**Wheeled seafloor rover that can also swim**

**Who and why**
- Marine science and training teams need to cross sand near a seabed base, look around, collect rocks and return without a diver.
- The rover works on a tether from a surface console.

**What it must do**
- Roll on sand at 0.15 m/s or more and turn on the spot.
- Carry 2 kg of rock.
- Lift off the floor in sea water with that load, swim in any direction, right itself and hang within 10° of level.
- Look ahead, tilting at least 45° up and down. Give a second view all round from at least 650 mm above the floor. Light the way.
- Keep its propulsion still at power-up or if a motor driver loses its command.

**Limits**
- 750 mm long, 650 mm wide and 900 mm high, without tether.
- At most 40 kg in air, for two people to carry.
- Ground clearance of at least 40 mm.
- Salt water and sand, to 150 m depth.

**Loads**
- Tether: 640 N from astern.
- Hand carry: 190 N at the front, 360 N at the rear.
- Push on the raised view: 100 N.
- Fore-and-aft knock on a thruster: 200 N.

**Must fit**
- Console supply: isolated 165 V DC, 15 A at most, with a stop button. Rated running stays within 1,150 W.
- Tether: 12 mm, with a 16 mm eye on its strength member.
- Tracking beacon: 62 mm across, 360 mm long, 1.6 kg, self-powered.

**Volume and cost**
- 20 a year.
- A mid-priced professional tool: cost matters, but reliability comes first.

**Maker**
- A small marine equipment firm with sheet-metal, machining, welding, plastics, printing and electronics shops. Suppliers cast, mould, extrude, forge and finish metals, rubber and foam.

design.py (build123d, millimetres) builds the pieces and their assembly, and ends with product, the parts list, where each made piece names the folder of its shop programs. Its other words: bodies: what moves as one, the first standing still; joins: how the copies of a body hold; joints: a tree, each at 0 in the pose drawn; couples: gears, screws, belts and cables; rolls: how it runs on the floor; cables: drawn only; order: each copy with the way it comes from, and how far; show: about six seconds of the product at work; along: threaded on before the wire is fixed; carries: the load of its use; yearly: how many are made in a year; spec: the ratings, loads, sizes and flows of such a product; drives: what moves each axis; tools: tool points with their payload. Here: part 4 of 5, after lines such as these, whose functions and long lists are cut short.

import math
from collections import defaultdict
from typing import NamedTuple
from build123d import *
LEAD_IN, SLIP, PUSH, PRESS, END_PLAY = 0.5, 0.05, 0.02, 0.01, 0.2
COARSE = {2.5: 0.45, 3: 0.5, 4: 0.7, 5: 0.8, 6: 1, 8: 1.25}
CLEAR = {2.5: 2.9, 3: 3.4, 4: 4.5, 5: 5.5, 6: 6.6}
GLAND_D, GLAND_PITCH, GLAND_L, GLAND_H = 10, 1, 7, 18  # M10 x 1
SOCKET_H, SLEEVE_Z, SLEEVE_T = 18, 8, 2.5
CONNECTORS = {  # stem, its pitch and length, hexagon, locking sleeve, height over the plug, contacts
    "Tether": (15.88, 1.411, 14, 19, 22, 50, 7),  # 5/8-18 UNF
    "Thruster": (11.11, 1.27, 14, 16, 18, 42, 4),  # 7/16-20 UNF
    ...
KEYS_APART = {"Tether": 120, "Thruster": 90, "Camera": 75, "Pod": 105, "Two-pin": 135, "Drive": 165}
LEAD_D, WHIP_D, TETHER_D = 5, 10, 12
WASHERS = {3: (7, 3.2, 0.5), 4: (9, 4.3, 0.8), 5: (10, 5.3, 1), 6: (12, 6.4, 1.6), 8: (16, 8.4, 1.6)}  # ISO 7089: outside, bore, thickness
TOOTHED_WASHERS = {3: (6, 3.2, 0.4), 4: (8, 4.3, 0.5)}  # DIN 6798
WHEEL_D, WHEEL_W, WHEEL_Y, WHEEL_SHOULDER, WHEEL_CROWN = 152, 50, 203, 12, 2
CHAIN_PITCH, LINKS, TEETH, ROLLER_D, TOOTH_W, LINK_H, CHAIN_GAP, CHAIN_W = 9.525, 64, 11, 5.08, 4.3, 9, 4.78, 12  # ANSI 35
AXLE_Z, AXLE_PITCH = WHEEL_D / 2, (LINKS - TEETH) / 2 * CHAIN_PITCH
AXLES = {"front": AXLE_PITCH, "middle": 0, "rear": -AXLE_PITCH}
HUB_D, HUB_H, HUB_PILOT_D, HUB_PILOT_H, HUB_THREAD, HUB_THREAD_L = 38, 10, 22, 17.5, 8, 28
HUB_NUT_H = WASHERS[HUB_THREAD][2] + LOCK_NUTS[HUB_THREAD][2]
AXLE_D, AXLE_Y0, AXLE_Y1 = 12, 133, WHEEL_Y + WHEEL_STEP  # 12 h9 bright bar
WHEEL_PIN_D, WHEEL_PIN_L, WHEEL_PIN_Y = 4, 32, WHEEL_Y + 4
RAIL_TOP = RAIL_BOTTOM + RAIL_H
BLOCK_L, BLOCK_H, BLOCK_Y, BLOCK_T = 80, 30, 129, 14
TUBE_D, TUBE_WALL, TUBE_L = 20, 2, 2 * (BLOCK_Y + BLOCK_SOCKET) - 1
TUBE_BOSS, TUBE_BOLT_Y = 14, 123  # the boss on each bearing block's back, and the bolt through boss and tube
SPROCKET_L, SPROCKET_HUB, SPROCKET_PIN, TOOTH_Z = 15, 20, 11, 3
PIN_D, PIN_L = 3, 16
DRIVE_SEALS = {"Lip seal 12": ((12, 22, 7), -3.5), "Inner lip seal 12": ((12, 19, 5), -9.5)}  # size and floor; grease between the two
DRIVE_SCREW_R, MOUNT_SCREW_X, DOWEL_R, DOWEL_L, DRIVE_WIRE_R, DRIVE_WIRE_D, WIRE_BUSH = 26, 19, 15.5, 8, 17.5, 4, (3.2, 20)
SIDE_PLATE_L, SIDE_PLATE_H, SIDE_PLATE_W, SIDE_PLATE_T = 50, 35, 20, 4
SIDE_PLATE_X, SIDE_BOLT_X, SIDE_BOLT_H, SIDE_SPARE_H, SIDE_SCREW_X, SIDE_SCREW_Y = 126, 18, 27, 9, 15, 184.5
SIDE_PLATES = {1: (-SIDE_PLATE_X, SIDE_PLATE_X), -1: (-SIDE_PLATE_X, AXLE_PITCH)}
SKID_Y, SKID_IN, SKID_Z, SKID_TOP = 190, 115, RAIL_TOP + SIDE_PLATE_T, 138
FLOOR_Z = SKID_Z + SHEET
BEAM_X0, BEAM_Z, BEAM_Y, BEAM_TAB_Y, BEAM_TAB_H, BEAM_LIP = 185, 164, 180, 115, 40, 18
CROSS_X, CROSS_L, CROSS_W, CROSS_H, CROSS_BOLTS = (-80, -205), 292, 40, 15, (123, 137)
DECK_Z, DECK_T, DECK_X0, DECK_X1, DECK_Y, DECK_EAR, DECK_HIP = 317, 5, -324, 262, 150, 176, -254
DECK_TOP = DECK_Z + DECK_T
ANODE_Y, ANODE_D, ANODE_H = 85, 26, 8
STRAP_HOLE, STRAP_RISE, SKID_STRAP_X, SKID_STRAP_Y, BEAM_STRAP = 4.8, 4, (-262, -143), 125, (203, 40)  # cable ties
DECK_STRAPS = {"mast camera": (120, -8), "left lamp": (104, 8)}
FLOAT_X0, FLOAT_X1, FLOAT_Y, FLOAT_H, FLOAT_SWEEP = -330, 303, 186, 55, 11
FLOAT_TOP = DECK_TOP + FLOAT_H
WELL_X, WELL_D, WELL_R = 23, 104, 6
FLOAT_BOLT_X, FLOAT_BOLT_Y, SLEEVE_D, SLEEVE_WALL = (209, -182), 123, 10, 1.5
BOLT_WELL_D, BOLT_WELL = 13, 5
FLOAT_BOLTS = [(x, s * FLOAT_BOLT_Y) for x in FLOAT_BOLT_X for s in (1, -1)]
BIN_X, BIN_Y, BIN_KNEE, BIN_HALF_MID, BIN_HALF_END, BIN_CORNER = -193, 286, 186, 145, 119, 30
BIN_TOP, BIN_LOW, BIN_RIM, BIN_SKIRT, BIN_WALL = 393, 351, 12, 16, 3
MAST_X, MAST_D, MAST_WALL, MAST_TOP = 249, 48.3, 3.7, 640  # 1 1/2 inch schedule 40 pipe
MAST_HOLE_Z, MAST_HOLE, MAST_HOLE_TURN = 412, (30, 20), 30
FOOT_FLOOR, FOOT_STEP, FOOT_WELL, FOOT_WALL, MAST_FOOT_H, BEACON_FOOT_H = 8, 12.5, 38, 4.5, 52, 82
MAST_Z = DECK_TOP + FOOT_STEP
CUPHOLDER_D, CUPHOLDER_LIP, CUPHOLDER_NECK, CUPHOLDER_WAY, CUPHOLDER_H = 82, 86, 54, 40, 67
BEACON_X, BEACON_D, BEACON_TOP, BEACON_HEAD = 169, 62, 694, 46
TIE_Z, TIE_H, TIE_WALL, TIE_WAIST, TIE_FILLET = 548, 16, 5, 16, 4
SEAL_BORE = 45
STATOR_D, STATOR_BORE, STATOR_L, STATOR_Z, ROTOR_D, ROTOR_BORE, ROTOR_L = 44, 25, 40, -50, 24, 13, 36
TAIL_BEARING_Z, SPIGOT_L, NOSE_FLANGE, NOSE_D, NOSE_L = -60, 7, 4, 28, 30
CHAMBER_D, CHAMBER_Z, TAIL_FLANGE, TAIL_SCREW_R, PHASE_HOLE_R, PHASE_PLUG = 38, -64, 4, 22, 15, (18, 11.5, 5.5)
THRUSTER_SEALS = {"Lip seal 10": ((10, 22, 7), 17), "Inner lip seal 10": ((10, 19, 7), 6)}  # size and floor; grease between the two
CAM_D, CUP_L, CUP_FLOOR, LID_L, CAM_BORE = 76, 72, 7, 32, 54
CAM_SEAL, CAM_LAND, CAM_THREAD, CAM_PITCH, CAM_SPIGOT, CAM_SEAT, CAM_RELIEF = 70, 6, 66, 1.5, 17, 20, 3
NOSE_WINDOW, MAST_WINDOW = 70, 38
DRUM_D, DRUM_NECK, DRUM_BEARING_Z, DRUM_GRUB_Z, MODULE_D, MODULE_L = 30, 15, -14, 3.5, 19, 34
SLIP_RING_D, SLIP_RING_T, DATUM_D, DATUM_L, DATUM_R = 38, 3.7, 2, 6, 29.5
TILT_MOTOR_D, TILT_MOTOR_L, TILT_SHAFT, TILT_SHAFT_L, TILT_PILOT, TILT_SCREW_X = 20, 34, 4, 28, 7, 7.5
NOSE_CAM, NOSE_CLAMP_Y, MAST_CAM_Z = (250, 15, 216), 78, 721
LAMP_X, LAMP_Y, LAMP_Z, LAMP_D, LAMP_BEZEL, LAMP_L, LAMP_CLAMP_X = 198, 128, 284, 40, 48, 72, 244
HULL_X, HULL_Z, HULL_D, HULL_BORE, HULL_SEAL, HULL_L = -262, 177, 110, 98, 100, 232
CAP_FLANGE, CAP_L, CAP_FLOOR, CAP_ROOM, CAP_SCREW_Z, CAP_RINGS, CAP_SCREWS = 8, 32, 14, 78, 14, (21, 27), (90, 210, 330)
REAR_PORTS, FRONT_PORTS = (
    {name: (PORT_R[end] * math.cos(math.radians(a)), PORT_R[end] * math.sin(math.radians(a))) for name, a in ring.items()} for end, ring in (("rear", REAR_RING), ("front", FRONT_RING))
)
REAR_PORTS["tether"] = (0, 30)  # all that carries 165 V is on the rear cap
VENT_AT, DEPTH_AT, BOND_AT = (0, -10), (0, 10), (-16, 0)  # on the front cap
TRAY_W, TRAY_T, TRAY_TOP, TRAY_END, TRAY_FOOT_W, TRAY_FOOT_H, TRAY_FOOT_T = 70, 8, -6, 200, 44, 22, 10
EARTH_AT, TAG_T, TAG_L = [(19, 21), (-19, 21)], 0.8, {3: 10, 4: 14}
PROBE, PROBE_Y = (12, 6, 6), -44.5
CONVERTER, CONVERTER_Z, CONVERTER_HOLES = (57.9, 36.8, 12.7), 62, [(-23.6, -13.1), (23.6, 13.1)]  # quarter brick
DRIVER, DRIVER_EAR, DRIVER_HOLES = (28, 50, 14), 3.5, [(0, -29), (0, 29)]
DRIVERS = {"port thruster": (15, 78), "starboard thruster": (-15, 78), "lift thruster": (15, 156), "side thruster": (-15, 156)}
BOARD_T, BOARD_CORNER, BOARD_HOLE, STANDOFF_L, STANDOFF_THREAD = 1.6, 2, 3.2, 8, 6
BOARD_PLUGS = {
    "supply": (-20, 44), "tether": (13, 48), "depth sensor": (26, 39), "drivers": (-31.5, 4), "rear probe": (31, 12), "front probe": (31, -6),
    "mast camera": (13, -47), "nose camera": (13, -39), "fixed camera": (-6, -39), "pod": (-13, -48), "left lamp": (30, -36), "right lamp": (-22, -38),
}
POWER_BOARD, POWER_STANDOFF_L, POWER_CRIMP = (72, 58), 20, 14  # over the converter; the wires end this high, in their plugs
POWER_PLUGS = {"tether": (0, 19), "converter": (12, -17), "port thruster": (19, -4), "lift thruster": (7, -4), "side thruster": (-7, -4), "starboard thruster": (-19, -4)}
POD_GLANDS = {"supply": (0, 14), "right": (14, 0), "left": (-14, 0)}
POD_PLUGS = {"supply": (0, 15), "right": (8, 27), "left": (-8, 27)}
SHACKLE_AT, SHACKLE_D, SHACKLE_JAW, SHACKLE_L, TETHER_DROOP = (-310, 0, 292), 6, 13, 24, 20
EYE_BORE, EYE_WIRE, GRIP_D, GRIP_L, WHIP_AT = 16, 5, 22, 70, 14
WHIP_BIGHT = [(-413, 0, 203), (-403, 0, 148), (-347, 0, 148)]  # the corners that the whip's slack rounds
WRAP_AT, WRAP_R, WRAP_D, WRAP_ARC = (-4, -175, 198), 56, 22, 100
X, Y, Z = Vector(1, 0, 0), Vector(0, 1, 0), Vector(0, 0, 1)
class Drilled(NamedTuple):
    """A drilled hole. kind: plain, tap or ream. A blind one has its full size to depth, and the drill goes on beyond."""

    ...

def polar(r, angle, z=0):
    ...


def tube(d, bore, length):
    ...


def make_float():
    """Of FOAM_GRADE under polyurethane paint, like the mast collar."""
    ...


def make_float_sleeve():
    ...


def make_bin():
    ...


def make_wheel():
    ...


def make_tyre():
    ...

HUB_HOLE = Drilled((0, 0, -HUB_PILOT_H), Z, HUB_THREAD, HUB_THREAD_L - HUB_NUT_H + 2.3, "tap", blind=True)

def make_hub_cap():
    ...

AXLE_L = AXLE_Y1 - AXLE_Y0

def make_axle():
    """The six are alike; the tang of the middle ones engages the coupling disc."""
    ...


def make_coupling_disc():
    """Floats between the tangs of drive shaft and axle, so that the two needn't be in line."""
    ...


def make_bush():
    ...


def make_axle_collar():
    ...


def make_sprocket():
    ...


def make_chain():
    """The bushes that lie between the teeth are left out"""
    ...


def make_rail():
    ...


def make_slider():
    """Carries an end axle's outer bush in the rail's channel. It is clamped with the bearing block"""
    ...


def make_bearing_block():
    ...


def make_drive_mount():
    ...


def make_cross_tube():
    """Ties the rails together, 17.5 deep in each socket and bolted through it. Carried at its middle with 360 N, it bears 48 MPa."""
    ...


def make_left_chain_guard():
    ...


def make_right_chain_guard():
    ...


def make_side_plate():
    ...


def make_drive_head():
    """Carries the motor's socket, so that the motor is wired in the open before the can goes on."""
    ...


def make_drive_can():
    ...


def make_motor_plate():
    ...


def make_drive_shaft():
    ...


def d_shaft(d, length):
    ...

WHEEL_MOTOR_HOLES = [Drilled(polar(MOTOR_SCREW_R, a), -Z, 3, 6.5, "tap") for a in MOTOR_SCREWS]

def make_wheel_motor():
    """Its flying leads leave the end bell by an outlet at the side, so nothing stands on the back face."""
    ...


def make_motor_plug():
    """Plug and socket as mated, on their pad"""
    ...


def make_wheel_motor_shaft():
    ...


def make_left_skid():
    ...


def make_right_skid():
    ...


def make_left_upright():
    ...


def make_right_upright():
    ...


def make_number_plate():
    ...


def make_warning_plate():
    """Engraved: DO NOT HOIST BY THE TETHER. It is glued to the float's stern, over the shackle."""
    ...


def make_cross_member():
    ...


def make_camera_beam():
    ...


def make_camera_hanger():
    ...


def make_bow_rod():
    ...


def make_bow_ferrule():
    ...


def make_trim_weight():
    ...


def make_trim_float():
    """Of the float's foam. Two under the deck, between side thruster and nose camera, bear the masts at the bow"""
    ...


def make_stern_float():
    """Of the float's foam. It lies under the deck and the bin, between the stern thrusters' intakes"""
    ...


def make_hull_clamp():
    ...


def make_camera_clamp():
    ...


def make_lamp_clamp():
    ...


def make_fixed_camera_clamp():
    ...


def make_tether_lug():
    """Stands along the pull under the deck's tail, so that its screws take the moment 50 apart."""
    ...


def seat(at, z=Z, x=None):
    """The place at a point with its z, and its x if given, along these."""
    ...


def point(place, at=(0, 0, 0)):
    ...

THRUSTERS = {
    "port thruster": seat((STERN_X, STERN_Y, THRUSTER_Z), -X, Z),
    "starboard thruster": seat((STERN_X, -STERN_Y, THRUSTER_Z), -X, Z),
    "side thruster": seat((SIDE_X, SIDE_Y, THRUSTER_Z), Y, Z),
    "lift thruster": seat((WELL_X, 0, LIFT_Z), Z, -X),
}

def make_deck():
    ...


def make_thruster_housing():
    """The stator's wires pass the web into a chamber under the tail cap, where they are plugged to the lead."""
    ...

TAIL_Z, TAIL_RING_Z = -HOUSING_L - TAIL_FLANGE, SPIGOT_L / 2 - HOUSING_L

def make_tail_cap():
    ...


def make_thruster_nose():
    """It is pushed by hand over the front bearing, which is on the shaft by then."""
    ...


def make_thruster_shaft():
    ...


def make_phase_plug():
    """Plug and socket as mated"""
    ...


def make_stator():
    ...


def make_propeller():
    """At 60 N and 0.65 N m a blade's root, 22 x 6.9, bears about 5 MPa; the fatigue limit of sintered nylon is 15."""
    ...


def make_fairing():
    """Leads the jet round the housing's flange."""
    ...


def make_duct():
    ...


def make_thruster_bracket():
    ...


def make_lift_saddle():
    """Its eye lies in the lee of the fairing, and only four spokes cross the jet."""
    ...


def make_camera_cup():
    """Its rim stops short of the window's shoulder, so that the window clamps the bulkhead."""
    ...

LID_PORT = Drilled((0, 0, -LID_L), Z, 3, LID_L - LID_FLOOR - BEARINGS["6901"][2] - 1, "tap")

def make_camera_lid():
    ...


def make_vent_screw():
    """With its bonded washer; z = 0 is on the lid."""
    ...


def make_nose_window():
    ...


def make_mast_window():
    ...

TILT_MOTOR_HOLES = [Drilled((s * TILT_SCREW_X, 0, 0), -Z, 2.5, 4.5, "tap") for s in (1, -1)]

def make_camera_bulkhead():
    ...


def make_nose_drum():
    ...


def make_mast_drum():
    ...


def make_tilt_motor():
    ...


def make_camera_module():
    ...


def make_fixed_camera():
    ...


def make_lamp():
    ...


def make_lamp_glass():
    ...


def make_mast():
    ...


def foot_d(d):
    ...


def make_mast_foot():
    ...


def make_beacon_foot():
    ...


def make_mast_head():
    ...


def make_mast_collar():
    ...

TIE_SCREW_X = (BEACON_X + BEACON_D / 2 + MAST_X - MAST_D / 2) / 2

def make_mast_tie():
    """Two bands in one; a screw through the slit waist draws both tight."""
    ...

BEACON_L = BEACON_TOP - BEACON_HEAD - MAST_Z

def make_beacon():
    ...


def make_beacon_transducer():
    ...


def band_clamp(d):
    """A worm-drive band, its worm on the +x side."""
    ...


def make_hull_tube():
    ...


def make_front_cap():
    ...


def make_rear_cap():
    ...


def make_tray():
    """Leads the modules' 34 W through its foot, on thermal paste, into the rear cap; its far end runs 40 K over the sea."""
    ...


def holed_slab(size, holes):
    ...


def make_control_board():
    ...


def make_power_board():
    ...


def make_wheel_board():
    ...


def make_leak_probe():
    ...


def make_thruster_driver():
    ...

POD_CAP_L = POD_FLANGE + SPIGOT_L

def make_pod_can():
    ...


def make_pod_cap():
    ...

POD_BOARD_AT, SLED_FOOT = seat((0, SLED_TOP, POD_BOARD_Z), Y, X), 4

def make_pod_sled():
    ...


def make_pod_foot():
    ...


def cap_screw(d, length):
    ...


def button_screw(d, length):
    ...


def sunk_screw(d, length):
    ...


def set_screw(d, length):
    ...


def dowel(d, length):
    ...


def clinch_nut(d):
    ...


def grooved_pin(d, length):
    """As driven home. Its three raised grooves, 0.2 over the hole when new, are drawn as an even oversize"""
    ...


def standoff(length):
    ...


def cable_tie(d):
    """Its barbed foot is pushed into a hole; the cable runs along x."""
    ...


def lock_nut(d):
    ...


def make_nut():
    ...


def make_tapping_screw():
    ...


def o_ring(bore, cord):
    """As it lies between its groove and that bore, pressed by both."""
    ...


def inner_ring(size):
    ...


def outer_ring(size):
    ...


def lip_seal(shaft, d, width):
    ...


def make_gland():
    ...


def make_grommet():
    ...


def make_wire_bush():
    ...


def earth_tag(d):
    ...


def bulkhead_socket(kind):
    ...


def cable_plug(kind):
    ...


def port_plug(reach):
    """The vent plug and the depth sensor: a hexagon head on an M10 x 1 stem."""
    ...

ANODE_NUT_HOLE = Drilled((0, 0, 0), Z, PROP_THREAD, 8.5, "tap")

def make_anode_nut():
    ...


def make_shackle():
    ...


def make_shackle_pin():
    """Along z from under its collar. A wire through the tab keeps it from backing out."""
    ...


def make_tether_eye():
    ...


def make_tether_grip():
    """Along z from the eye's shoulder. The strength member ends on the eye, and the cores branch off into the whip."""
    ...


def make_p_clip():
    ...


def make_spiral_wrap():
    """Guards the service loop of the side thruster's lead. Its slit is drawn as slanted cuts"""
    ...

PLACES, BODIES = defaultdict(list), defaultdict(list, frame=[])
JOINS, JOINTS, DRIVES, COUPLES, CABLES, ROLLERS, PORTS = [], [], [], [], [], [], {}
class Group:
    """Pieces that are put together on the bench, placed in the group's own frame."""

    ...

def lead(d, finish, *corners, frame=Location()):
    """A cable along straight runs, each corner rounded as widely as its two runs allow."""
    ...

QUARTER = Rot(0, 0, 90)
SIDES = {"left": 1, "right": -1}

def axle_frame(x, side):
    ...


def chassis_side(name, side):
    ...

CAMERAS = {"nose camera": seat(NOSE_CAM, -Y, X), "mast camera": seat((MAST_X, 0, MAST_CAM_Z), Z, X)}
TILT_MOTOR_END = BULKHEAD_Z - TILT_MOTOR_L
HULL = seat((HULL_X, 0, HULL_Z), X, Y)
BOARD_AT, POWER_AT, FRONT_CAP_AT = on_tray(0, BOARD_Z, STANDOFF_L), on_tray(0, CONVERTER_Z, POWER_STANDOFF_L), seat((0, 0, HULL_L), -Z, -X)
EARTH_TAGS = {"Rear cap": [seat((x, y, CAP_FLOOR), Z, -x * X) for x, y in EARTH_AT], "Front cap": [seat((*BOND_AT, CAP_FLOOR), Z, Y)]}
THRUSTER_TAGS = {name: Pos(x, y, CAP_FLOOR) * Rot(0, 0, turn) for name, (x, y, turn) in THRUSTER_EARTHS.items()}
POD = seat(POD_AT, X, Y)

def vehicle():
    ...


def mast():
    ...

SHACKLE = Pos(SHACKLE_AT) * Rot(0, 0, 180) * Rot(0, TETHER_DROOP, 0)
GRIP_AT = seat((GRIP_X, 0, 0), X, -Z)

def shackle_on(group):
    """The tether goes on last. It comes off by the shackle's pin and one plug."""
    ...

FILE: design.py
def rover():
    group = Group("")
    group.fit(chassis_side("left", 1))
    for x in (AXLE_PITCH, -AXLE_PITCH):
        group.put("Cross tube", seat((x, -TUBE_L / 2, AXLE_Z), Y, Z), -Y)
    group.fit(chassis_side("right", -1), -Y)
    for piece, s in (("Cap screw M4x40", 1), ("Lock nut M4", -1)):
        group.washered(piece, 4, [(x, y, AXLE_Z + s * BLOCK_H / 2) for x in (AXLE_PITCH, -AXLE_PITCH) for y in (TUBE_BOLT_Y, -TUBE_BOLT_Y)], s * Z, 50)
    group.fit(vehicle())
    for name, side in SIDES.items():
        group.plugs([f"{name} middle wheel"])
        group.screw("Button screw M5x10", [(x + s * SIDE_BOLT_X, side * (SKID_Y + SIDE_PLATE_T), RAIL_TOP + SIDE_BOLT_H) for x in SIDE_PLATES[side] for s in (1, -1)], side * Y)
        for station, x in AXLES.items():
            frame, body = axle_frame(x, side) * QUARTER, f"{name} {station} wheel"
            axle = next(copy for copy in BODIES[body] if copy.startswith("Axle-"))
            group.put("Grooved pin 4x32", frame * seat((-WHEEL_PIN_L / 2, 0, WHEEL_PIN_Y), X), Z, 60, body, press=axle)
            wheel = group.aside(body, frame * Pos(0, 0, WHEEL_Y))
            ROLLERS.append([body, wheel.put("Tyre", body=body, press=wheel.put("Wheel", body=body))])
            group.fit(wheel, side * Y, 150)
            # The lock nut holds the wheel; the cap is jammed on the nut and clears the wheel.
            group.washered("Lock nut M8", HUB_THREAD, [point(frame, (0, 0, AXLE_Y1))], side * Y, 60, body=body)
            group.put("Hub cap", frame * Pos(0, 0, AXLE_Y1 + HUB_NUT_H + HUB_PILOT_H), side * Y, body=body)
    buoy = group.aside("float")
    foam = buoy.put("Float", Pos(0, 0, DECK_TOP))
    buoy.screw("Float sleeve", [(x, y, DECK_TOP) for x, y in FLOAT_BOLTS], travel=70, glue=foam)
    buoy.put("Warning plate", seat((FLOAT_X0, 0, DECK_TOP + FLOAT_H / 2), -X, Y), -X, 20, glue=foam)
    group.fit(buoy)
    group.put("Bin", Pos(BIN_X, 0, 0), travel=250)
    for x, piece, z in zip(FLOAT_BOLT_X, ("Button screw M6x60", "Button screw M6x70"), (-BOLT_WELL, BIN_WALL)):
        group.washered(piece, 6, [(x, s * FLOAT_BOLT_Y, FLOAT_TOP + z) for s in (1, -1)], travel=100)
    group.put("Band clamp 57", Pos(MAST_X, 0, DECK_TOP + MAST_FOOT_H - 10) * Rot(0, 0, -60), clamp="Mast foot-1")
    group.put("Band clamp 71", Pos(BEACON_X, 0, DECK_TOP + BEACON_FOOT_H - 12) * Rot(0, 0, 180), clamp="Beacon foot-1")
    group.fit(mast())
    beacon = group.copy("Beacon", Pos(BEACON_X, 0, MAST_Z))
    group.step([beacon, group.copy("Beacon transducer", Pos(BEACON_X, 0, MAST_Z + BEACON_L))], Z, 480)
    JOINS.extend([["Mast foot-1", "Mast-1", "clamp"], ["Beacon foot-1", beacon, "clamp"], ["Mast tie-1", beacon, "clamp"]])
    group.washered("Cap screw M4x25", 4, [(TIE_SCREW_X, -TIE_WAIST / 2, TIE_Z + TIE_H / 2)], -Y)
    group.washered("Lock nut M4", 4, [(TIE_SCREW_X, TIE_WAIST / 2, TIE_Z + TIE_H / 2)], Y)
    shackle_on(group)
    return group.steps


def outer_harness():
    def plug(name, out):
        kind, at = PORTS[name]
        return [point(at, (0, 0, CONNECTORS[kind][5] + z)) for z in (0, out)]

    def run(start, way, frame, mouth, stand_off=22, inside=0):
        """A black lead that enters its gland along the frame's z, and goes on inside."""
        mouth = Vector(mouth)
        through = lead(LEAD_D, "black rubber", *start, *way, point(frame, mouth - stand_off * Z), point(frame, mouth))
        if inside:
            through.append(["frame", tuple(point(frame, mouth + inside * Z)), through[-1][2]])

    def under_deck(name, *stations):
        return [(x, DECK_STRAPS[name][1], DECK_Z - tied) for x in stations]

    def along_skid(side, lane):
        """Two leads lie side by side in the ties; lane is 1 for the outer one and -1 for the inner."""
        low, high = STRAP_RISE + LEAD_D, CROSS_H + 5
        return [(x, side * (SKID_STRAP_Y + lane * LEAD_D / 2), FLOOR_Z + z) for x, z in ((-280 - 3 * lane, low), (-250, low), (-228, high), (-182, high), (-160, low), (-124, low))]

    tail, to_chamber, tied = (0, 0, TAIL_Z - GLAND_H), GLAND_H + TAIL_FLANGE + SPIGOT_L, STRAP_RISE + LEAD_D / 2
    # The side thruster's lead makes a service loop in the right bay.
    wrap = PLACES["Spiral wrap"][0]
    loop = [point(wrap, polar(WRAP_R + 0.5, a)) for a in range(-WRAP_ARC - 20, WRAP_ARC + 21, 20)]
    for name, out, way, stand_off in (
        ("port thruster", 24, [(-334, 62, 132), (-304, 104, 114), *along_skid(1, 1)], 36),
        ("lift thruster", 18, [(-320, 50, 117), (-294, 97, 113), *along_skid(1, -1), (-70, 78, 152), (WELL_X, 70, 163)], 40),
        ("starboard thruster", 22, [(-320, -64, 140), (-292, -98, 124), *along_skid(-1, -1)], 36),
        ("side thruster", 20, [(-330, -52, 116), (-304, -104, 113), *along_skid(-1, 1), (-98, -142, 128), (-66, -170, 160), *loop, (-56, -140, 236), (-10, -110, 212)], 46),
    ):
        run(plug(name, out), way, THRUSTERS[name], tail, stand_off, to_chamber)
    cup, to_motor = (0, 0, -CUP_L - GLAND_H), GLAND_H + CUP_L + TILT_MOTOR_END
    under_beam = [(x, y, BEAM_Z - tied) for x, y in ((150, -10), (BEAM_STRAP[0], -10), (BEAM_STRAP[0], 131), (NOSE_CAM[0], 131))]
    run(plug("nose camera", 44), under_beam, CAMERAS["nose camera"], cup, 26, to_motor)
    hole = Vector(MAST_X, 0, MAST_HOLE_Z)
    over_bow = under_deck("mast camera", 72, 296) + [hole + Vector(polar(40, MAST_HOLE_TURN, z)) for z in (-50, -14)]
    run(plug("mast camera", 54), over_bow, CAMERAS["mast camera"], cup, MAST_CAM_Z + cup[2] - MAST_HOLE_Z - 17, to_motor)
    run(plug("left lamp", 54), [*under_deck("left lamp", 72, 133), (133, LAMP_Y, 296)], PLACES["Lamp"][0], (0, 0, -8), 26)
    run(plug("right lamp", 22), [(45, -75, 246)], PLACES["Lamp"][1], (0, 0, -8), 90)
    run(plug("fixed camera", 50), [(70, -90, 180)], PLACES["Fixed camera"][0], (0, 0, -10), 24)
    gland, to_board = {name: Vector(x, y, -GLAND_H) for name, (x, y) in POD_GLANDS.items()}, GLAND_H + POD_CAP_L
    run(plug("pod", 24), [(38, -20, 132)], POD, gland["supply"], 21, to_board)
    run(plug("right middle wheel", 28), [(32, -112, 165)], POD, gland["right"], 35, to_board)
    run(plug("left middle wheel", 28), [(36, 104, 165), (46, 80, 112), (42, -110, 112)], POD, gland["left"], 25, to_board)
    # The tether's pull ends on the shackle. A whip of 240 takes its cores from the grip to the rear cap, over a gap of 155 at most, however the tether leads.
    grip = SHACKLE * GRIP_AT
    lead(TETHER_D, TETHER, point(grip, GRIP_L * Z), point(grip, 2 * GRIP_L * Z), (-560, 0, 170))
    lead(WHIP_D, "black rubber", *[point(grip, (GRIP_D / 2 + x, 0, WHIP_AT)) for x in (5, 38)], *WHIP_BIGHT, *plug("tether", 28)[::-1])


def inner_harness():
    """Those to the front cap have 250 of slack, so that the tray draws out aft plugged in"""

    def wire(colour, *corners, frame=HULL):
        lead(2, f"{colour} plastic", *corners, frame=frame)

    def plug(name, rise=16):
        return [point(BOARD_AT, (*BOARD_PLUGS[name], z)) for z in (BOARD_T, BOARD_T + rise)]

    def feed(name, rise=25):
        return [point(POWER_AT, (*POWER_PLUGS[name], z)) for z in (BOARD_T + POWER_CRIMP, BOARD_T + rise)]

    def front(spot, reach=CAP_FLOOR):
        return [point(FRONT_CAP_AT, (*spot, z)) for z in (CAP_FLOOR + 9, reach)]

    def tag(at):
        return [point(at, (TAG_L[4] + more, 0, z)) for more, z in ((0, 2), (3, 2), (3, 14))]

    low, (x, y) = TRAY_TOP - TRAY_T - 7, REAR_PORTS["tether"]
    wire("red", (x, y + 3, CAP_FLOOR), (x, y + 3, CAP_L - 4), *feed("tether", 32)[::-1])
    earth, bond = EARTH_TAGS["Rear cap"]
    wire("green and yellow", *tag(earth), (x + 3, y - 1, CAP_FLOOR + 14), (x + 3, y - 1, CAP_FLOOR))
    wire("green and yellow", *tag(bond), (-14, 32, 34), (-12, 43, 48), (-2, 46, 66), (0, 44, 180), *tag(FRONT_CAP_AT * EARTH_TAGS["Front cap"][0])[::-1])
    for name, at in THRUSTER_TAGS.items():
        heel, contact = point(at, (TAG_L[3] + 5, 0, 1.5)), Vector(REAR_PORTS[name]) + 3 * Y
        lead(1.5, "green and yellow plastic", point(at, (TAG_L[3], 0, 1.5)), heel, heel + 11 * Z, contact + (heel.Z + 11) * Z, contact + CAP_FLOOR * Z, frame=HULL)
    # The converter's two wires come down between the boards.
    between, face, pins = CONVERTER_Z + POWER_BOARD[1] / 2 + 3, CONVERTER_Z + CONVERTER[1] / 2, TRAY_TOP + CONVERTER[2] - 2
    for (start, top), lane in ((feed("converter"), 5), (plug("supply", 22), -10)):
        wire("red", start, top, (lane, top.Y, between), (lane, pins, between), (lane, pins, face))
    wire("blue", *plug("tether", 38), (3, 46, 72), (5, 46, 46), (x + 4, y + 3, CAP_L - 5), (x + 4, y + 3, CAP_FLOOR))
    wire("blue", *plug("depth sensor", 22), (0, 28, 180), *front(DEPTH_AT))
    gap, edge, probe = sum(z for _, z in DRIVERS.values()) / len(DRIVERS), TRAY_W / 2 + 6, CAP_L + PROBE[2]
    for name, z, end, way in (("rear probe", gap, probe, 1), ("front probe", gap + 45, HULL_L - probe, -1)):
        wire("blue", *plug(name), (edge + 3, 12, z), (edge + 3, -14, z), (24, -38, z), (0, PROBE_Y, end + way * 12), (0, PROBE_Y, end))
    for name, spot in FRONT_PORTS.items():
        start, top = plug(name)
        wire("blue", start, top, *[(top.X, top.Y, TRAY_END + 3)] * (spot[1] < 1), *front(spot, GLAND_L))
    for name, (x, z) in DRIVERS.items():
        s, stern, (px, py) = math.copysign(1, x), z < gap, REAR_PORTS[name]
        side, inward = x + s * DRIVER[0] / 2, (1 if stern else -1)
        if stern:
            down = [(31, 32, z - 16), (edge + 3, 12, z - 16), (edge + 2, low + 3, z - 16)]
        else:
            down = [(24, 38, 74), (edge - 1, 18, 86), (edge - 2, -10, 96), (edge - 2, -10, z - 26), (edge, low, z - 16)]
        wire("red", *feed(name), *[(s * u, v, w) for u, v, w in down], (side, *down[-1][1:]))
        start, top = plug("drivers", 12)
        lane = gap - inward * (5 - 2 * s)
        wire("blue", start, top, (-edge - 2, top.Y - 3, lane), (-edge - 2, low, lane), (s * 26, low - 3, lane), (s * 26, low - 3, z + inward * DRIVER[1] / 2))
        under = TRAY_TOP - TRAY_T - DRIVER[2]
        way = [(side, low, z), (s * edge, low, z), (s * edge, py, z - 10)] if stern else [(x, under, z), (x, under - 7, z), (x, under - 7, CAP_L + 20)]
        wire("black", *way, (px, py, CAP_L + 2), (px, py, CAP_FLOOR))
    for name, (x, y) in POD_GLANDS.items():
        end = point(POD_BOARD_AT, (*POD_PLUGS[name], BOARD_T))
        wire("red", (x, y, POD_CAP_L), (x, y, POD_CAP_L + 12), end + (23 if name == "supply" else 15) * Y, end, frame=POD)


GREEN, TETHER, METAL, BLACK = "#96dc32 paint", "#d2ee3c rubber", "aluminium", "#17181c satin"  # BLACK is dyed anodising
ORDER = rover()
outer_harness()
inner_harness()


def copies(piece, shape):
    return [place * shape for place in PLACES[piece]]


if __name__ == "__main__":
    assembly = Compound(children=[
        *copies("Float", make_float()),  # Float
        *copies("Trim float", make_trim_float()),  # Trim float
        *copies("Stern float", make_stern_float()),  # Stern float
        *copies("Float sleeve", make_float_sleeve()),  # Float sleeve
        *copies("Bin", make_bin()),  # Bin
        *copies("Wheel", make_wheel()),  # Wheel
        *copies("Tyre", make_tyre()),  # Tyre
        *copies("Hub cap", make_hub_cap()),  # Hub cap
        *copies("Axle", make_axle()),  # Axle
        *copies("Bush", make_bush()),  # Bush
        *copies("Axle collar", make_axle_collar()),  # Axle collar
        *copies("Rail", make_rail()),  # Rail
        *copies("Slider", make_slider()),  # Slider
        *copies("Bearing block", make_bearing_block()),  # Bearing block
        *copies("Drive mount", make_drive_mount()),  # Drive mount
        *copies("Cross tube", make_cross_tube()),  # Cross tube
        *copies("Left chain guard", make_left_chain_guard()),  # Left chain guard
        *copies("Right chain guard", make_right_chain_guard()),  # Right chain guard
        *copies("Side plate", make_side_plate()),  # Side plate
        *copies("Drive head", make_drive_head()),  # Drive head
        *copies("Drive can", make_drive_can()),  # Drive can
        *copies("Motor plate", make_motor_plate()),  # Motor plate
        *copies("Drive shaft", make_drive_shaft()),  # Drive shaft
        *copies("Coupling disc", make_coupling_disc()),  # Coupling disc
        *copies("Left skid", make_left_skid()),  # Left skid
        *copies("Right skid", make_right_skid()),  # Right skid
        *copies("Left upright", make_left_upright()),  # Left upright
        *copies("Right upright", make_right_upright()),  # Right upright
        *copies("Number plate", make_number_plate()),  # Number plate
        *copies("Warning plate", make_warning_plate()),  # Warning plate
        *copies("Cross member", make_cross_member()),  # Cross member
        *copies("Camera beam", make_camera_beam()),  # Camera beam
        *copies("Camera hanger", make_camera_hanger()),  # Camera hanger
        *copies("Thruster bracket", make_thruster_bracket()),  # Thruster bracket
        *copies("Lift saddle", make_lift_saddle()),  # Lift saddle
        *copies("Pod foot", make_pod_foot()),  # Pod foot
        *copies("Bow rod", make_bow_rod()),  # Bow rod
        *copies("Bow ferrule", make_bow_ferrule()),  # Bow ferrule
        *copies("Trim weight", make_trim_weight()),  # Trim weight
        *copies("Deck", make_deck()),  # Deck
        *copies("Tray", make_tray()),  # Tray
        *copies("Hull clamp", make_hull_clamp()),  # Hull clamp
        *copies("Camera clamp", make_camera_clamp()),  # Camera clamp
        *copies("Lamp clamp", make_lamp_clamp()),  # Lamp clamp
        *copies("Tether lug", make_tether_lug()),  # Tether lug
        *copies("Fixed camera clamp", make_fixed_camera_clamp()),  # Fixed camera clamp
        *copies("Thruster housing", make_thruster_housing()),  # Thruster housing
        *copies("Thruster nose", make_thruster_nose()),  # Thruster nose
        *copies("Tail cap", make_tail_cap()),  # Tail cap
        *copies("Thruster shaft", make_thruster_shaft()),  # Thruster shaft
        *copies("Propeller", make_propeller()),  # Propeller
        *copies("Duct", make_duct()),  # Duct
        *copies("Fairing", make_fairing()),  # Fairing
        *copies("Camera cup", make_camera_cup()),  # Camera cup
        *copies("Camera lid", make_camera_lid()),  # Camera lid
        *copies("Nose window", make_nose_window()),  # Nose window
        *copies("Mast window", make_mast_window()),  # Mast window
        *copies("Camera bulkhead", make_camera_bulkhead()),  # Camera bulkhead
        *copies("Nose drum", make_nose_drum()),  # Nose drum
        *copies("Mast drum", make_mast_drum()),  # Mast drum
        *copies("Mast", make_mast()),  # Mast
        *copies("Mast foot", make_mast_foot()),  # Mast foot
        *copies("Beacon foot", make_beacon_foot()),  # Beacon foot
        *copies("Mast head", make_mast_head()),  # Mast head
        *copies("Mast collar", make_mast_collar()),  # Mast collar
        *copies("Mast tie", make_mast_tie()),  # Mast tie
        *copies("Hull tube", make_hull_tube()),  # Hull tube
        *copies("Front cap", make_front_cap()),  # Front cap
        *copies("Rear cap", make_rear_cap()),  # Rear cap
        *copies("Control board", make_control_board()),  # Control board
        *copies("Power board", make_power_board()),  # Power board
        *copies("Wheel board", make_wheel_board()),  # Wheel board
        *copies("Pod can", make_pod_can()),  # Pod can
        *copies("Pod cap", make_pod_cap()),  # Pod cap
        *copies("Pod sled", make_pod_sled()),  # Pod sled
        *copies("Sprocket", make_sprocket()),  # Sprocket
        *copies("Chain", make_chain()),  # Chain
        *copies("Wheel gearmotor", make_wheel_motor()),  # Wheel gearmotor
        *copies("Wheel gearmotor shaft", make_wheel_motor_shaft()),  # Wheel gearmotor shaft
        *copies("Camera gearmotor", make_tilt_motor()),  # Camera gearmotor
        *copies("Camera gearmotor shaft", d_shaft(TILT_SHAFT, TILT_SHAFT_L)),  # Camera gearmotor shaft
        *copies("Thruster stator", make_stator()),  # Thruster stator
        *copies("Thruster rotor", tube(ROTOR_D, ROTOR_BORE, ROTOR_L)),  # Thruster rotor
        *copies("Camera module", make_camera_module()),  # Camera module
        *copies("Slip ring stator", tube(SLIP_RING_D, DRUM_NECK + 4, SLIP_RING_T)),  # Slip ring stator
        *copies("Slip ring rotor", tube(SLIP_RING_D, DRUM_NECK + SLIP, SLIP_RING_T)),  # Slip ring rotor
        *copies("Fixed camera", make_fixed_camera()),  # Fixed camera
        *copies("Lamp", make_lamp()),  # Lamp
        *copies("Lamp glass", make_lamp_glass()),  # Lamp glass
        *copies("Beacon", make_beacon()),  # Beacon
        *copies("Beacon transducer", make_beacon_transducer()),  # Beacon transducer
        *copies("Converter", holed_slab(CONVERTER, CONVERTER_HOLES)),  # Converter
        *copies("Thruster driver", make_thruster_driver()),  # Thruster driver
        *copies("Tether socket", bulkhead_socket("Tether")),  # Tether socket
        *copies("Tether plug", cable_plug("Tether")),  # Tether plug
        *copies("Thruster socket", bulkhead_socket("Thruster")),  # Thruster socket
        *copies("Thruster plug", cable_plug("Thruster")),  # Thruster plug
        *copies("Camera socket", bulkhead_socket("Camera")),  # Camera socket
        *copies("Camera plug", cable_plug("Camera")),  # Camera plug
        *copies("Pod socket", bulkhead_socket("Pod")),  # Pod socket
        *copies("Pod plug", cable_plug("Pod")),  # Pod plug
        *copies("Two-pin socket", bulkhead_socket("Two-pin")),  # Two-pin socket
        *copies("Two-pin plug", cable_plug("Two-pin")),  # Two-pin plug
        *copies("Drive socket", bulkhead_socket("Drive")),  # Drive socket
        *copies("Drive plug", cable_plug("Drive")),  # Drive plug
        *copies("Phase plug", make_phase_plug()),  # Phase plug
        *copies("Motor plug", make_motor_plug()),  # Motor plug
        *copies("Gland", make_gland()),  # Gland
        *copies("Vent plug", port_plug(GLAND_L)),  # Vent plug
        *copies("Vent screw", make_vent_screw()),  # Vent screw
        *copies("Depth sensor", port_plug(CAP_FLOOR)),  # Depth sensor
        *copies("Anode", tube(ANODE_D, CLEAR[5], ANODE_H)),  # Anode
        *copies("Anode nut", make_anode_nut()),  # Anode nut
        *copies("Shackle", make_shackle()),  # Shackle
        *copies("Shackle pin", make_shackle_pin()),  # Shackle pin
        *copies("Tether eye", make_tether_eye()),  # Tether eye
        *copies("Tether grip", make_tether_grip()),  # Tether grip
        *copies("Spiral wrap", make_spiral_wrap()),  # Spiral wrap
        *copies("P-clip", make_p_clip()),  # P-clip
        *copies("Grommet", make_grommet()),  # Grommet
        *copies("Wire bush", make_wire_bush()),  # Wire bush
        *copies("Earth tag M3", earth_tag(3)),  # Earth tag M3
        *copies("Earth tag M4", earth_tag(4)),  # Earth tag M4
        *copies("Cable tie 5", cable_tie(LEAD_D)),  # Cable tie 5
        *copies("Cable tie 10", cable_tie(2 * LEAD_D)),  # Cable tie 10
        *copies("Leak probe", make_leak_probe()),  # Leak probe
        *copies("Toothed washer", tube(*TOOTHED_WASHERS[4])),  # Toothed washer
        *copies("Toothed washer M3", tube(*TOOTHED_WASHERS[3])),  # Toothed washer M3
        *copies("Standoff", standoff(STANDOFF_L)),  # Standoff
        *copies("Long standoff", standoff(POWER_STANDOFF_L)),  # Long standoff
        *copies("Lip seal 10", lip_seal(*THRUSTER_SEALS["Lip seal 10"][0])),  # Lip seal 10
        *copies("Inner lip seal 10", lip_seal(*THRUSTER_SEALS["Inner lip seal 10"][0])),  # Inner lip seal 10

        *copies("Lip seal 12", lip_seal(*DRIVE_SEALS["Lip seal 12"][0])),  # Lip seal 12
        *copies("Inner lip seal 12", lip_seal(*DRIVE_SEALS["Inner lip seal 12"][0])),  # Inner lip seal 12
        *copies("Band clamp 54", band_clamp(CUPHOLDER_NECK)),  # Band clamp 54
        *copies("Band clamp 57", band_clamp(foot_d(MAST_D))),  # Band clamp 57
        *copies("Band clamp 71", band_clamp(foot_d(BEACON_D))),  # Band clamp 71
        *copies("Band clamp 82", band_clamp(CUPHOLDER_D)),  # Band clamp 82
        *copies("O-ring 35", o_ring(CHAMBER_D, 1.5)),  # O-ring 35
        *copies("O-ring 42", o_ring(SEAL_BORE, 1.5)),  # O-ring 42
        *copies("O-ring 67", o_ring(CAM_SEAL, 1.5)),  # O-ring 67
        *copies("O-ring 95", o_ring(HULL_SEAL, 2.5)),  # O-ring 95
        *copies("Bearing 6802 inner ring", inner_ring("6802")),  # Bearing 6802 inner ring
        *copies("Bearing 6802 outer ring", outer_ring("6802")),  # Bearing 6802 outer ring
        *copies("Bearing 6900 inner ring", inner_ring("6900")),  # Bearing 6900 inner ring
        *copies("Bearing 6900 outer ring", outer_ring("6900")),  # Bearing 6900 outer ring
        *copies("Bearing 6901 inner ring", inner_ring("6901")),  # Bearing 6901 inner ring
        *copies("Bearing 6901 outer ring", outer_ring("6901")),  # Bearing 6901 outer ring
        *copies("Cap screw M2.5x8", cap_screw(2.5, 8)),  # Cap screw M2.5x8
        *copies("Cap screw M3x6", cap_screw(3, 6)),  # Cap screw M3x6
        *copies("Cap screw M3x10", cap_screw(3, 10)),  # Cap screw M3x10
        *copies("Cap screw M3x12", cap_screw(3, 12)),  # Cap screw M3x12
        *copies("Cap screw M3x16", cap_screw(3, 16)),  # Cap screw M3x16
        *copies("Cap screw M3x20", cap_screw(3, 20)),  # Cap screw M3x20
        *copies("Cap screw M3x25", cap_screw(3, 25)),  # Cap screw M3x25
        *copies("Cap screw M4x8", cap_screw(4, 8)),  # Cap screw M4x8
        *copies("Cap screw M4x10", cap_screw(4, 10)),  # Cap screw M4x10
        *copies("Cap screw M4x16", cap_screw(4, 16)),  # Cap screw M4x16
        *copies("Cap screw M4x25", cap_screw(4, 25)),  # Cap screw M4x25
        *copies("Cap screw M4x30", cap_screw(4, 30)),  # Cap screw M4x30
        *copies("Cap screw M4x40", cap_screw(4, 40)),  # Cap screw M4x40
        *copies("Cap screw M5x70", cap_screw(5, 70)),  # Cap screw M5x70
        *copies("Button screw M3x6", button_screw(3, 6)),  # Button screw M3x6
        *copies("Button screw M4x8", button_screw(4, 8)),  # Button screw M4x8
        *copies("Button screw M4x10", button_screw(4, 10)),  # Button screw M4x10
        *copies("Button screw M4x12", button_screw(4, 12)),  # Button screw M4x12
        *copies("Button screw M5x8", button_screw(5, 8)),  # Button screw M5x8
        *copies("Button screw M5x10", button_screw(5, 10)),  # Button screw M5x10
        *copies("Button screw M5x16", button_screw(5, 16)),  # Button screw M5x16
        *copies("Button screw M6x60", button_screw(6, 60)),  # Button screw M6x60
        *copies("Button screw M6x70", button_screw(6, 70)),  # Button screw M6x70
        *copies("Countersunk screw M3x10", sunk_screw(3, 10)),  # Countersunk screw M3x10
        *copies("Countersunk screw M4x12", sunk_screw(4, 12)),  # Countersunk screw M4x12
        *copies("Countersunk screw M5x12", sunk_screw(5, 12)),  # Countersunk screw M5x12
        *copies("Countersunk screw M5x16", sunk_screw(5, 16)),  # Countersunk screw M5x16
        *copies("Set screw M3x5", set_screw(3, 5)),  # Set screw M3x5
        *copies("Set screw M3x12", set_screw(3, 12)),  # Set screw M3x12
        *copies("Pin 2x6", dowel(DATUM_D, DATUM_L)),  # Pin 2x6
        *copies("Pin 3x8", dowel(PIN_D, DOWEL_L)),  # Pin 3x8
        *copies("Grooved pin 3x16", grooved_pin(PIN_D, PIN_L)),  # Grooved pin 3x16
        *copies("Grooved pin 3x20", grooved_pin(PIN_D, SPROCKET_HUB)),  # Grooved pin 3x20
        *copies("Grooved pin 4x32", grooved_pin(WHEEL_PIN_D, WHEEL_PIN_L)),  # Grooved pin 4x32
        *copies("Clinch nut M5", clinch_nut(5)),  # Clinch nut M5
        *copies("Clinch nut M6", clinch_nut(6)),  # Clinch nut M6
        *copies("Washer M3", tube(*WASHERS[3])),  # Washer M3
        *copies("Washer M4", tube(*WASHERS[4])),  # Washer M4
        *copies("Washer M5", tube(*WASHERS[5])),  # Washer M5
        *copies("Washer M6", tube(*WASHERS[6])),  # Washer M6
        *copies("Washer M8", tube(*WASHERS[8])),  # Washer M8
        *copies("Nut M5", make_nut()),  # Nut M5
        *copies("Lock nut M4", lock_nut(4)),  # Lock nut M4
        *copies("Lock nut M6", lock_nut(6)),  # Lock nut M6
        *copies("Lock nut M8", lock_nut(8)),  # Lock nut M8
        *copies("Tapping screw", make_tapping_screw()),  # Tapping screw
    ])


def made(folder, material, finish, **more):
    return {"folder": folder, "material": material, "finish": finish, **more}


def bought(name, material, finish, grams, **more):
    return {"bought": name, "material": material, "finish": finish, "grams": grams, **more}


def stainless(name):
    return {"bought": name, "material": STEEL, "finish": "stainless steel"}


def thread(male, d, pitch, z0, z1):
    return {"male": male, "d": d, "pitch": pitch, "from": [0, 0, z0], "to": [0, 0, z1]}


def tapped(holes):
    return [{"male": False, "d": h.d, "pitch": h.pitch, "from": h.at, "to": tuple(Vector(h.at) + h.along * h.depth)} for h in holes]


def connector(kind, stem_name, rating, socket_grams, plug_grams):
    stem, pitch, reach, _, sleeve, _, count = CONNECTORS[kind]
    what, lock = f"{count} contacts, two keys {KEYS_APART[kind]} degrees apart, {rating}", sleeve - 2 * SLEEVE_T
    socket_threads = [thread(True, stem, pitch, 0, -reach), thread(True, lock, 1, SOCKET_H, SLEEVE_Z)]
    return {
        f"{kind} socket": bought(f"dry-mate underwater bulkhead connector {stem_name} with face seal, {what}", STEEL, "stainless steel", socket_grams, threads=socket_threads),
        f"{kind} plug": bought(f"dry-mate underwater cable plug with locking sleeve, {what}", ACETAL, "black plastic", plug_grams, threads=[thread(False, lock, 1, SLEEVE_Z, SOCKET_H)]),
    }


def hex_standoff(length, grams):
    threads = [thread(True, 3, COARSE[3], 0, -STANDOFF_THREAD), thread(False, 3, COARSE[3], length, length - STANDOFF_THREAD)]
    return bought(f"hexagon standoff M3 x {length}, male and female", STEEL, "stainless steel", grams, threads=threads)


def window_threads(length):
    return [thread(True, CAM_THREAD, CAM_PITCH, s * (length / 2 + CAM_SPIGOT), s * (length / 2 + CAM_LAND + CAM_RELIEF)) for s in (1, -1)]


ALU, ALU_SHEET, STEEL, ACETAL = "aluminium 6061-T6", "aluminium 5052-H32", "stainless steel 316", "acetal (POM)"
CUP_THREAD = [thread(False, CAM_THREAD, CAM_PITCH, -CAM_LAND - 0.5, CAM_RELIEF - CAM_SEAT)]
GLAND_THREAD = [thread(True, GLAND_D, GLAND_PITCH, 0, -GLAND_L)]
WHEEL_MOTOR = "planetary gear motor 24 V 20 W, 120:1, 32 mm, gearbox for 8 N m, 8 mm shaft with key, flying leads from a side outlet"
TILT_MOTOR = "spur gear motor 12 V 1 W, 300:1, 20 mm, with 12 V absolute magnetic encoder on its output, 0 to 3 V"
SLIP_RING = "pancake slip ring, 15 bore, 4 gold circuits, 1 A and video"
SHACKLE_NAME = "D-shackle 6 mm with screw pin, working load 4 kN"
TERMINATION = "tether termination: eye on the strength member of the 12 mm tether, moulded boot and 10 mm whip"
THRUSTER_MOTOR = "frameless brushless motor 165 V 250 W, 44 x 40"
THRUSTER_DRIVER = (
    "reversing sensorless brushless driver module 200 V 4 A, limit set to 3 A, fused; servo-pulse input with its own pull-up, 1.5 ms stop, 1 and 2 ms full astern and ahead; "
    "cuts its output within 0.1 s of a steady high or low input, and starts only after 1 s of stop pulses"
)
LAMP = "underwater LED lamp 24 V 20 W"
BEACON = "acoustic tracking transponder, self-contained, 62 x 360"

product = {
    "name": "Six-wheeled seafloor rover",
    "yearly": 20,
    "pieces": {
        "Float": made("float", "foam", GREEN),
        "Float sleeve": made("float_sleeve", ALU, METAL),
        "Bin": made("bin", "PA12", GREEN),
        "Wheel": made("wheel", "HDPE", "black plastic"),
        "Hub cap": made("hub_cap", ACETAL, "white plastic", threads=tapped([HUB_HOLE])),
        "Axle": made("axle", STEEL, "stainless steel", threads=[thread(True, HUB_THREAD, COARSE[HUB_THREAD], AXLE_L + HUB_THREAD_L, AXLE_L + 3)]),
        "Bush": made("bush", ACETAL, "white plastic"),
        "Axle collar": made("axle_collar", STEEL, "stainless steel"),
        "Rail": made("rail", ALU, METAL),
        "Bearing block": made("bearing_block", ALU, METAL),
        "Drive mount": made("drive_mount", ALU, METAL),
        "Cross tube": made("cross_tube", ALU, METAL),
        "Side plate": made("side_plate", ALU, METAL),
        "Drive head": made("drive_head", ALU, BLACK),
        "Drive can": made("drive_can", ALU, BLACK),
        "Motor plate": made("motor_plate", ALU, METAL),
        "Drive shaft": made("drive_shaft", STEEL, "stainless steel"),
        "Left skid": made("left_skid", ALU_SHEET, METAL),
        "Right skid": made("right_skid", ALU_SHEET, METAL),
        "Left upright": made("left_upright", ALU_SHEET, METAL),
        "Right upright": made("right_upright", ALU_SHEET, METAL),
        "Cross member": made("cross_member", ALU_SHEET, METAL),
        "Camera beam": made("camera_beam", ALU_SHEET, METAL),
        "Camera hanger": made("camera_hanger", ALU_SHEET, METAL),
        "Thruster bracket": made("thruster_bracket", ALU_SHEET, METAL),
        "Lift saddle": made("lift_saddle", ALU_SHEET, METAL),
        "Pod foot": made("pod_foot", ALU_SHEET, METAL),
        "Bow rod": made("bow_rod", ALU, BLACK),
        "Trim weight": made("trim_weight", STEEL, "stainless steel"),
        "Deck": made("deck", ALU, METAL),
        "Tray": made("tray", ALU, METAL),
        "Hull clamp": made("hull_clamp", ALU, METAL),
        "Camera clamp": made("camera_clamp", ALU, METAL),
        "Lamp clamp": made("lamp_clamp", ALU, METAL),
        "Fixed camera clamp": made("fixed_camera_clamp", ALU, METAL),
        "Thruster housing": made("thruster_housing", ALU, BLACK),
        "Thruster nose": made("thruster_nose", ALU, BLACK),
        "Thruster shaft": made("thruster_shaft", STEEL, "stainless steel"),
        "Propeller": made("propeller", "PA12", "black plastic"),
        "Duct": made("duct", "PA12", "grey plastic"),
        "Camera cup": made("camera_cup", ALU, BLACK, threads=CUP_THREAD),
        "Camera lid": made("camera_lid", ALU, BLACK, threads=CUP_THREAD),
        "Nose window": made("nose_window", "acrylic", "clear", threads=window_threads(NOSE_WINDOW)),
        "Mast window": made("mast_window", "acrylic", "clear", threads=window_threads(MAST_WINDOW)),
        "Camera bulkhead": made("camera_bulkhead", ALU, BLACK),
        "Nose drum": made("nose_drum", ALU, BLACK),
        "Mast drum": made("mast_drum", ALU, BLACK),
        "Mast": made("mast", "PVC", "white plastic"),
        "Mast foot": made("mast_foot", ACETAL, "black plastic"),
        "Beacon foot": made("beacon_foot", ACETAL, "black plastic"),
        "Mast head": made("mast_head", "PVC", "white plastic"),
        "Mast collar": made("mast_collar", "foam", GREEN),
        "Mast tie": made("mast_tie", "PA12", "white plastic"),
        "Hull tube": made("hull_tube", ALU, BLACK),
        "Front cap": made("front_cap", ALU, BLACK),
        "Rear cap": made("rear_cap", ALU, BLACK),
        "Control board": made("control_board", "FR4", "green plastic"),
        "Wheel board": made("wheel_board", "FR4", "green plastic"),
        "Pod can": made("pod_can", ALU, BLACK),
        "Pod cap": made("pod_cap", ALU, BLACK),
        "Pod sled": made("pod_sled", "PA12", "white plastic"),
        "Trim float": made("trim_float", "foam", "black paint"),
        "Slider": made("slider", ALU, METAL),
        "Coupling disc": made("coupling_disc", "phosphor bronze", "bronze"),
        "Tether lug": made("tether_lug", ALU, METAL),
        "Tail cap": made("tail_cap", ALU, BLACK),
        "Fairing": made("fairing", "PA12", "grey plastic"),
        "Stern float": made("stern_float", "foam", "black paint"),
        "Left chain guard": made("left_chain_guard", ALU_SHEET, METAL),
        "Right chain guard": made("right_chain_guard", ALU_SHEET, METAL),
        "Power board": made("power_board", "FR4", "green plastic"),
        "Number plate": made("number_plate", ALU_SHEET, METAL),
        "Warning plate": made("warning_plate", ALU_SHEET, METAL),
        "Bow ferrule": made("bow_ferrule", ALU, BLACK),
        "Tyre": bought("solid rubber tyre 6 x 2 inch, grooved, 70 Shore A, for a 100 rim", "rubber NR", "black rubber", 520),
        "Sprocket": bought(f"sprocket ANSI 35, {TEETH} teeth, stainless, 12 bore with pin hole", STEEL, "stainless steel", 44),
        "Chain": bought(f"roller chain ANSI 35, stainless with hardened 600-series pins, working load 390 N, {LINKS} links with connecting link", STEEL, "stainless steel", 200),
        "Wheel gearmotor": bought(WHEEL_MOTOR, "steel", "steel", 330, threads=tapped(WHEEL_MOTOR_HOLES)),
        "Wheel gearmotor shaft": bought(WHEEL_MOTOR, "steel", "steel", 10),
        "Camera gearmotor": bought(TILT_MOTOR, "steel", "steel", 42, threads=tapped(TILT_MOTOR_HOLES)),
        "Camera gearmotor shaft": bought(TILT_MOTOR, "steel", "steel", 3),
        "Thruster stator": bought(THRUSTER_MOTOR, "steel", "copper", 240),
        "Thruster rotor": bought(THRUSTER_MOTOR, "steel", "steel", 85),
        "Camera module": bought("colour bullet camera module 12 V 1 W, 19 mm", ALU, "black plastic", 22),
        "Slip ring stator": bought(SLIP_RING, "PBT-GF30", "black plastic", 5),
        "Slip ring rotor": bought(SLIP_RING, "PBT-GF30", "black plastic", 5),
        "Fixed camera": bought("underwater monochrome camera 12 V 1 W, 30 x 90", ALU, "#5a64b4 paint", 140),
        "Lamp": bought(LAMP, ALU, METAL, 200),
        "Lamp glass": bought(LAMP, "glass", "clear", 24),
        "Beacon": bought(BEACON, ALU, "#4b5f3a paint", 1400),
        "Beacon transducer": bought(BEACON, "polyurethane", "black plastic", 220),
        "Converter": bought("isolated DC-DC converter module, 165 V in, 24 V 6.3 A out, quarter brick", ALU, "black plastic", 75),
        "Thruster driver": bought(THRUSTER_DRIVER, ALU, "blue paint", 45),
        **connector("Tether", "5/8-18 UNF", "3 of 300 V 20 A and 4 for signals", 70, 28),
        **connector("Thruster", "7/16-20 UNF", "300 V 10 A", 28, 12),
        **connector("Camera", "M10 x 1", "30 V 2 A", 14, 7),
        **connector("Pod", "M10 x 1", "30 V 5 A", 14, 7),
        **connector("Two-pin", "M10 x 1", "30 V 5 A", 14, 7),
        **connector("Drive", "M10 x 1", "30 V 5 A", 14, 7),
        "Motor plug": bought("keyed flat 2-pin wire plug and socket 50 V 3 A, mated, on an adhesive pad", "PA6", "red plastic", 0.6),
        "Phase plug": bought("keyed 3-pin motor plug and socket 500 V 15 A, mated, on an adhesive pad", "PA6", "yellow plastic", 3),
        "Gland": bought("underwater cable gland M10 x 1 with face seal, for 5 mm cable", STEEL, "stainless steel", 16, threads=GLAND_THREAD),
        "Vent plug": bought("vacuum test port M10 x 1 with face seal", STEEL, "stainless steel", 13, threads=GLAND_THREAD),
        "Vent screw": bought("button head sealing screw M3 x 4 with bonded washer", STEEL, "stainless steel", 0.7, threads=[thread(True, LID_PORT.d, LID_PORT.pitch, 0, -LID_PORT.depth)]),
        "Depth sensor": bought("pressure sensor 30 bar, I2C, M10 x 1 with face seal", STEEL, "stainless steel", 15, threads=[thread(True, GLAND_D, GLAND_PITCH, 0, -CAP_FLOOR)]),
        "Anode": bought("zinc disc anode 26 x 8", "zinc", "zinc", 29),
        "Anode nut": bought("propeller nut anode M6, zinc", "zinc", "zinc", 9, threads=tapped([ANODE_NUT_HOLE])),
        "Shackle": bought(SHACKLE_NAME, STEEL, "stainless steel", 22, threads=tapped([Drilled((0, -SHACKLE_JAW / 2, 0), -Y, SHACKLE_D, SHACKLE_D, "tap")])),
        "Shackle pin": bought(SHACKLE_NAME, STEEL, "stainless steel", 8, threads=[thread(True, SHACKLE_D, COARSE[SHACKLE_D], -2 * SHACKLE_D - SHACKLE_JAW, -SHACKLE_JAW - 4)]),
        "Tether eye": bought(TERMINATION, STEEL, "stainless steel", 14),
        "Tether grip": bought(TERMINATION, "TPU", TETHER, 26),
        "Spiral wrap": bought("spiral cable wrap 22 mm", "HDPE", "#d2e632 plastic", 25),
        "P-clip": bought("P-clip 22 mm, stainless band", STEEL, "stainless steel", 8, flexible=True),
        "Grommet": bought("grommet for an 8 mm hole in a 6 mm wall", "rubber NBR", "black rubber", 0.5),
        "Wire bush": bought("insulating bush 4 x 3.2 x 20", "PA6", "white plastic", 0.1),
        "Earth tag M3": bought("crimp ring terminal M3, toothed, for the earth core", "copper", "tin", 0.5),
        "Earth tag M4": bought("crimp ring terminal M4, toothed, for the earth core", "copper", "tin", 1.0),
        "Cable tie 5": bought("push-mount cable tie with barbed foot, for a 4.8 hole", "PA6", "black plastic", 1),
        "Cable tie 10": bought("push-mount cable tie with barbed foot, for a 4.8 hole", "PA6", "black plastic", 1),
        "Leak probe": bought("self-adhesive leak probe, two electrodes", "PA6", "white plastic", 0.8),
        "Toothed washer": bought("toothed lock washer DIN 6798 M4", STEEL, "stainless steel", 0.2),
        "Toothed washer M3": bought("toothed lock washer DIN 6798 M3", STEEL, "stainless steel", 0.06),
        "Standoff": hex_standoff(STANDOFF_L, 1.5),
        "Long standoff": hex_standoff(POWER_STANDOFF_L, 4),
        "Lip seal 10": bought("spring-loaded PTFE lip seal 10 x 22 x 7, rubber-clad, 20 bar", "rubber FKM", "black rubber", 2),
        "Inner lip seal 10": bought("spring-loaded PTFE lip seal 10 x 19 x 7, rubber-clad, 20 bar", "rubber FKM", "black rubber", 2),
        "Lip seal 12": bought("spring-loaded PTFE lip seal 12 x 22 x 7, rubber-clad, 20 bar", "rubber FKM", "black rubber", 3),
        "Inner lip seal 12": bought("spring-loaded PTFE lip seal 12 x 19 x 5, rubber-clad, 20 bar", "rubber FKM", "black rubber", 1.5),
        "Band clamp 54": bought("worm-drive hose clamp 40-60, stainless", STEEL, "stainless steel", 20),
        "Band clamp 57": bought("worm-drive hose clamp 40-60, stainless", STEEL, "stainless steel", 21),
        "Band clamp 71": bought("worm-drive hose clamp 60-80, stainless", STEEL, "stainless steel", 24),
        "Band clamp 82": bought("worm-drive hose clamp 70-90, stainless", STEEL, "stainless steel", 26),
        "O-ring 35": {"bought": "ORING 35x1.5", "material": "rubber NBR"},
        "O-ring 42": {"bought": "ORING 42x1.5", "material": "rubber NBR"},
        "O-ring 67": {"bought": "ORING 67x1.5", "material": "rubber NBR"},
        "O-ring 95": {"bought": "ORING 95x2.5", "material": "rubber NBR"},
        "Bearing 6802 inner ring": {"bought": "BEARING 6802"},
        "Bearing 6802 outer ring": {"bought": "BEARING 6802"},
        "Bearing 6900 inner ring": {"bought": "BEARING 6900"},
        "Bearing 6900 outer ring": {"bought": "BEARING 6900"},
        "Bearing 6901 inner ring": {"bought": "BEARING 6901"},
        "Bearing 6901 outer ring": {"bought": "BEARING 6901"},
        "Cap screw M2.5x8": stainless("ISO4762 M2.5x8"),
        "Cap screw M3x6": stainless("ISO4762 M3x6"),
        "Cap screw M3x10": stainless("ISO4762 M3x10"),
        "Cap screw M3x12": stainless("ISO4762 M3x12"),
        "Cap screw M3x16": stainless("ISO4762 M3x16"),
        "Cap screw M3x20": stainless("ISO4762 M3x20"),
        "Cap screw M3x25": stainless("ISO4762 M3x25"),
        "Cap screw M4x8": stainless("ISO4762 M4x8"),
        "Cap screw M4x10": stainless("ISO4762 M4x10"),
        "Cap screw M4x16": stainless("ISO4762 M4x16"),
        "Cap screw M4x25": stainless("ISO4762 M4x25"),
        "Cap screw M4x30": stainless("ISO4762 M4x30"),
        "Cap screw M4x40": stainless("ISO4762 M4x40"),
        "Cap screw M5x70": stainless("ISO4762 M5x70"),
        "Button screw M3x6": stainless("ISO7380 M3x6"),
        "Button screw M4x8": stainless("ISO7380 M4x8"),
        "Button screw M4x10": stainless("ISO7380 M4x10"),
        "Button screw M4x12": stainless("ISO7380 M4x12"),
        "Button screw M5x8": stainless("ISO7380 M5x8"),
        "Button screw M5x10": stainless("ISO7380 M5x10"),
        "Button screw M5x16": stainless("ISO7380 M5x16"),
        "Button screw M6x60": stainless("ISO7380 M6x60"),
        "Button screw M6x70": stainless("ISO7380 M6x70"),
        "Countersunk screw M3x10": stainless("ISO10642 M3x10"),
        "Countersunk screw M4x12": stainless("ISO10642 M4x12"),
        "Countersunk screw M5x12": stainless("ISO10642 M5x12"),
        "Countersunk screw M5x16": stainless("ISO10642 M5x16"),
        "Set screw M3x5": stainless("ISO4026 M3x5"),
        "Set screw M3x12": stainless("ISO4026 M3x12"),
        "Pin 2x6": stainless("ISO2338 2x6"),
        "Pin 3x8": stainless("ISO2338 3x8"),
        "Grooved pin 3x16": stainless("grooved pin ISO 8740 3x16"),
        "Grooved pin 3x20": stainless("grooved pin ISO 8740 3x20"),
        "Grooved pin 4x32": stainless("grooved pin ISO 8740 4x32"),
        "Clinch nut M5": stainless("CLINCH M5"),
        "Clinch nut M6": stainless("CLINCH M6"),
        "Washer M3": stainless("ISO7089 M3"),
        "Washer M4": stainless("ISO7089 M4"),
        "Washer M5": stainless("ISO7089 M5"),
        "Washer M6": stainless("ISO7089 M6"),
        "Washer M8": stainless("ISO7089 M8"),
        "Nut M5": stainless("ISO4032 M5"),
        "Lock nut M4": stainless("ISO10511 M4"),
        "Lock nut M6": stainless("ISO7040 M6"),
        "Lock nut M8": stainless("ISO7040 M8"),
        "Tapping screw": stainless("TAPPING 2.9x9.5"),
    },
    # Pressed bearing rings are also shut in between shoulders, with 0.2 of end play.
    "bodies": BODIES,
    "joins": JOINS,
    "joints": JOINTS,
    "drives": DRIVES,
    "couples": COUPLES,
    "rolls": {"along": [1, 0, 0], "wheels": ROLLERS},
    "tools": [{"on": "Bin-1", "at": [BIN_X, 0, FLOAT_TOP + BIN_WALL], "payload_kg": 2}],
    "carries": [{"on": ["Bin-1"], "newtons": 20}],
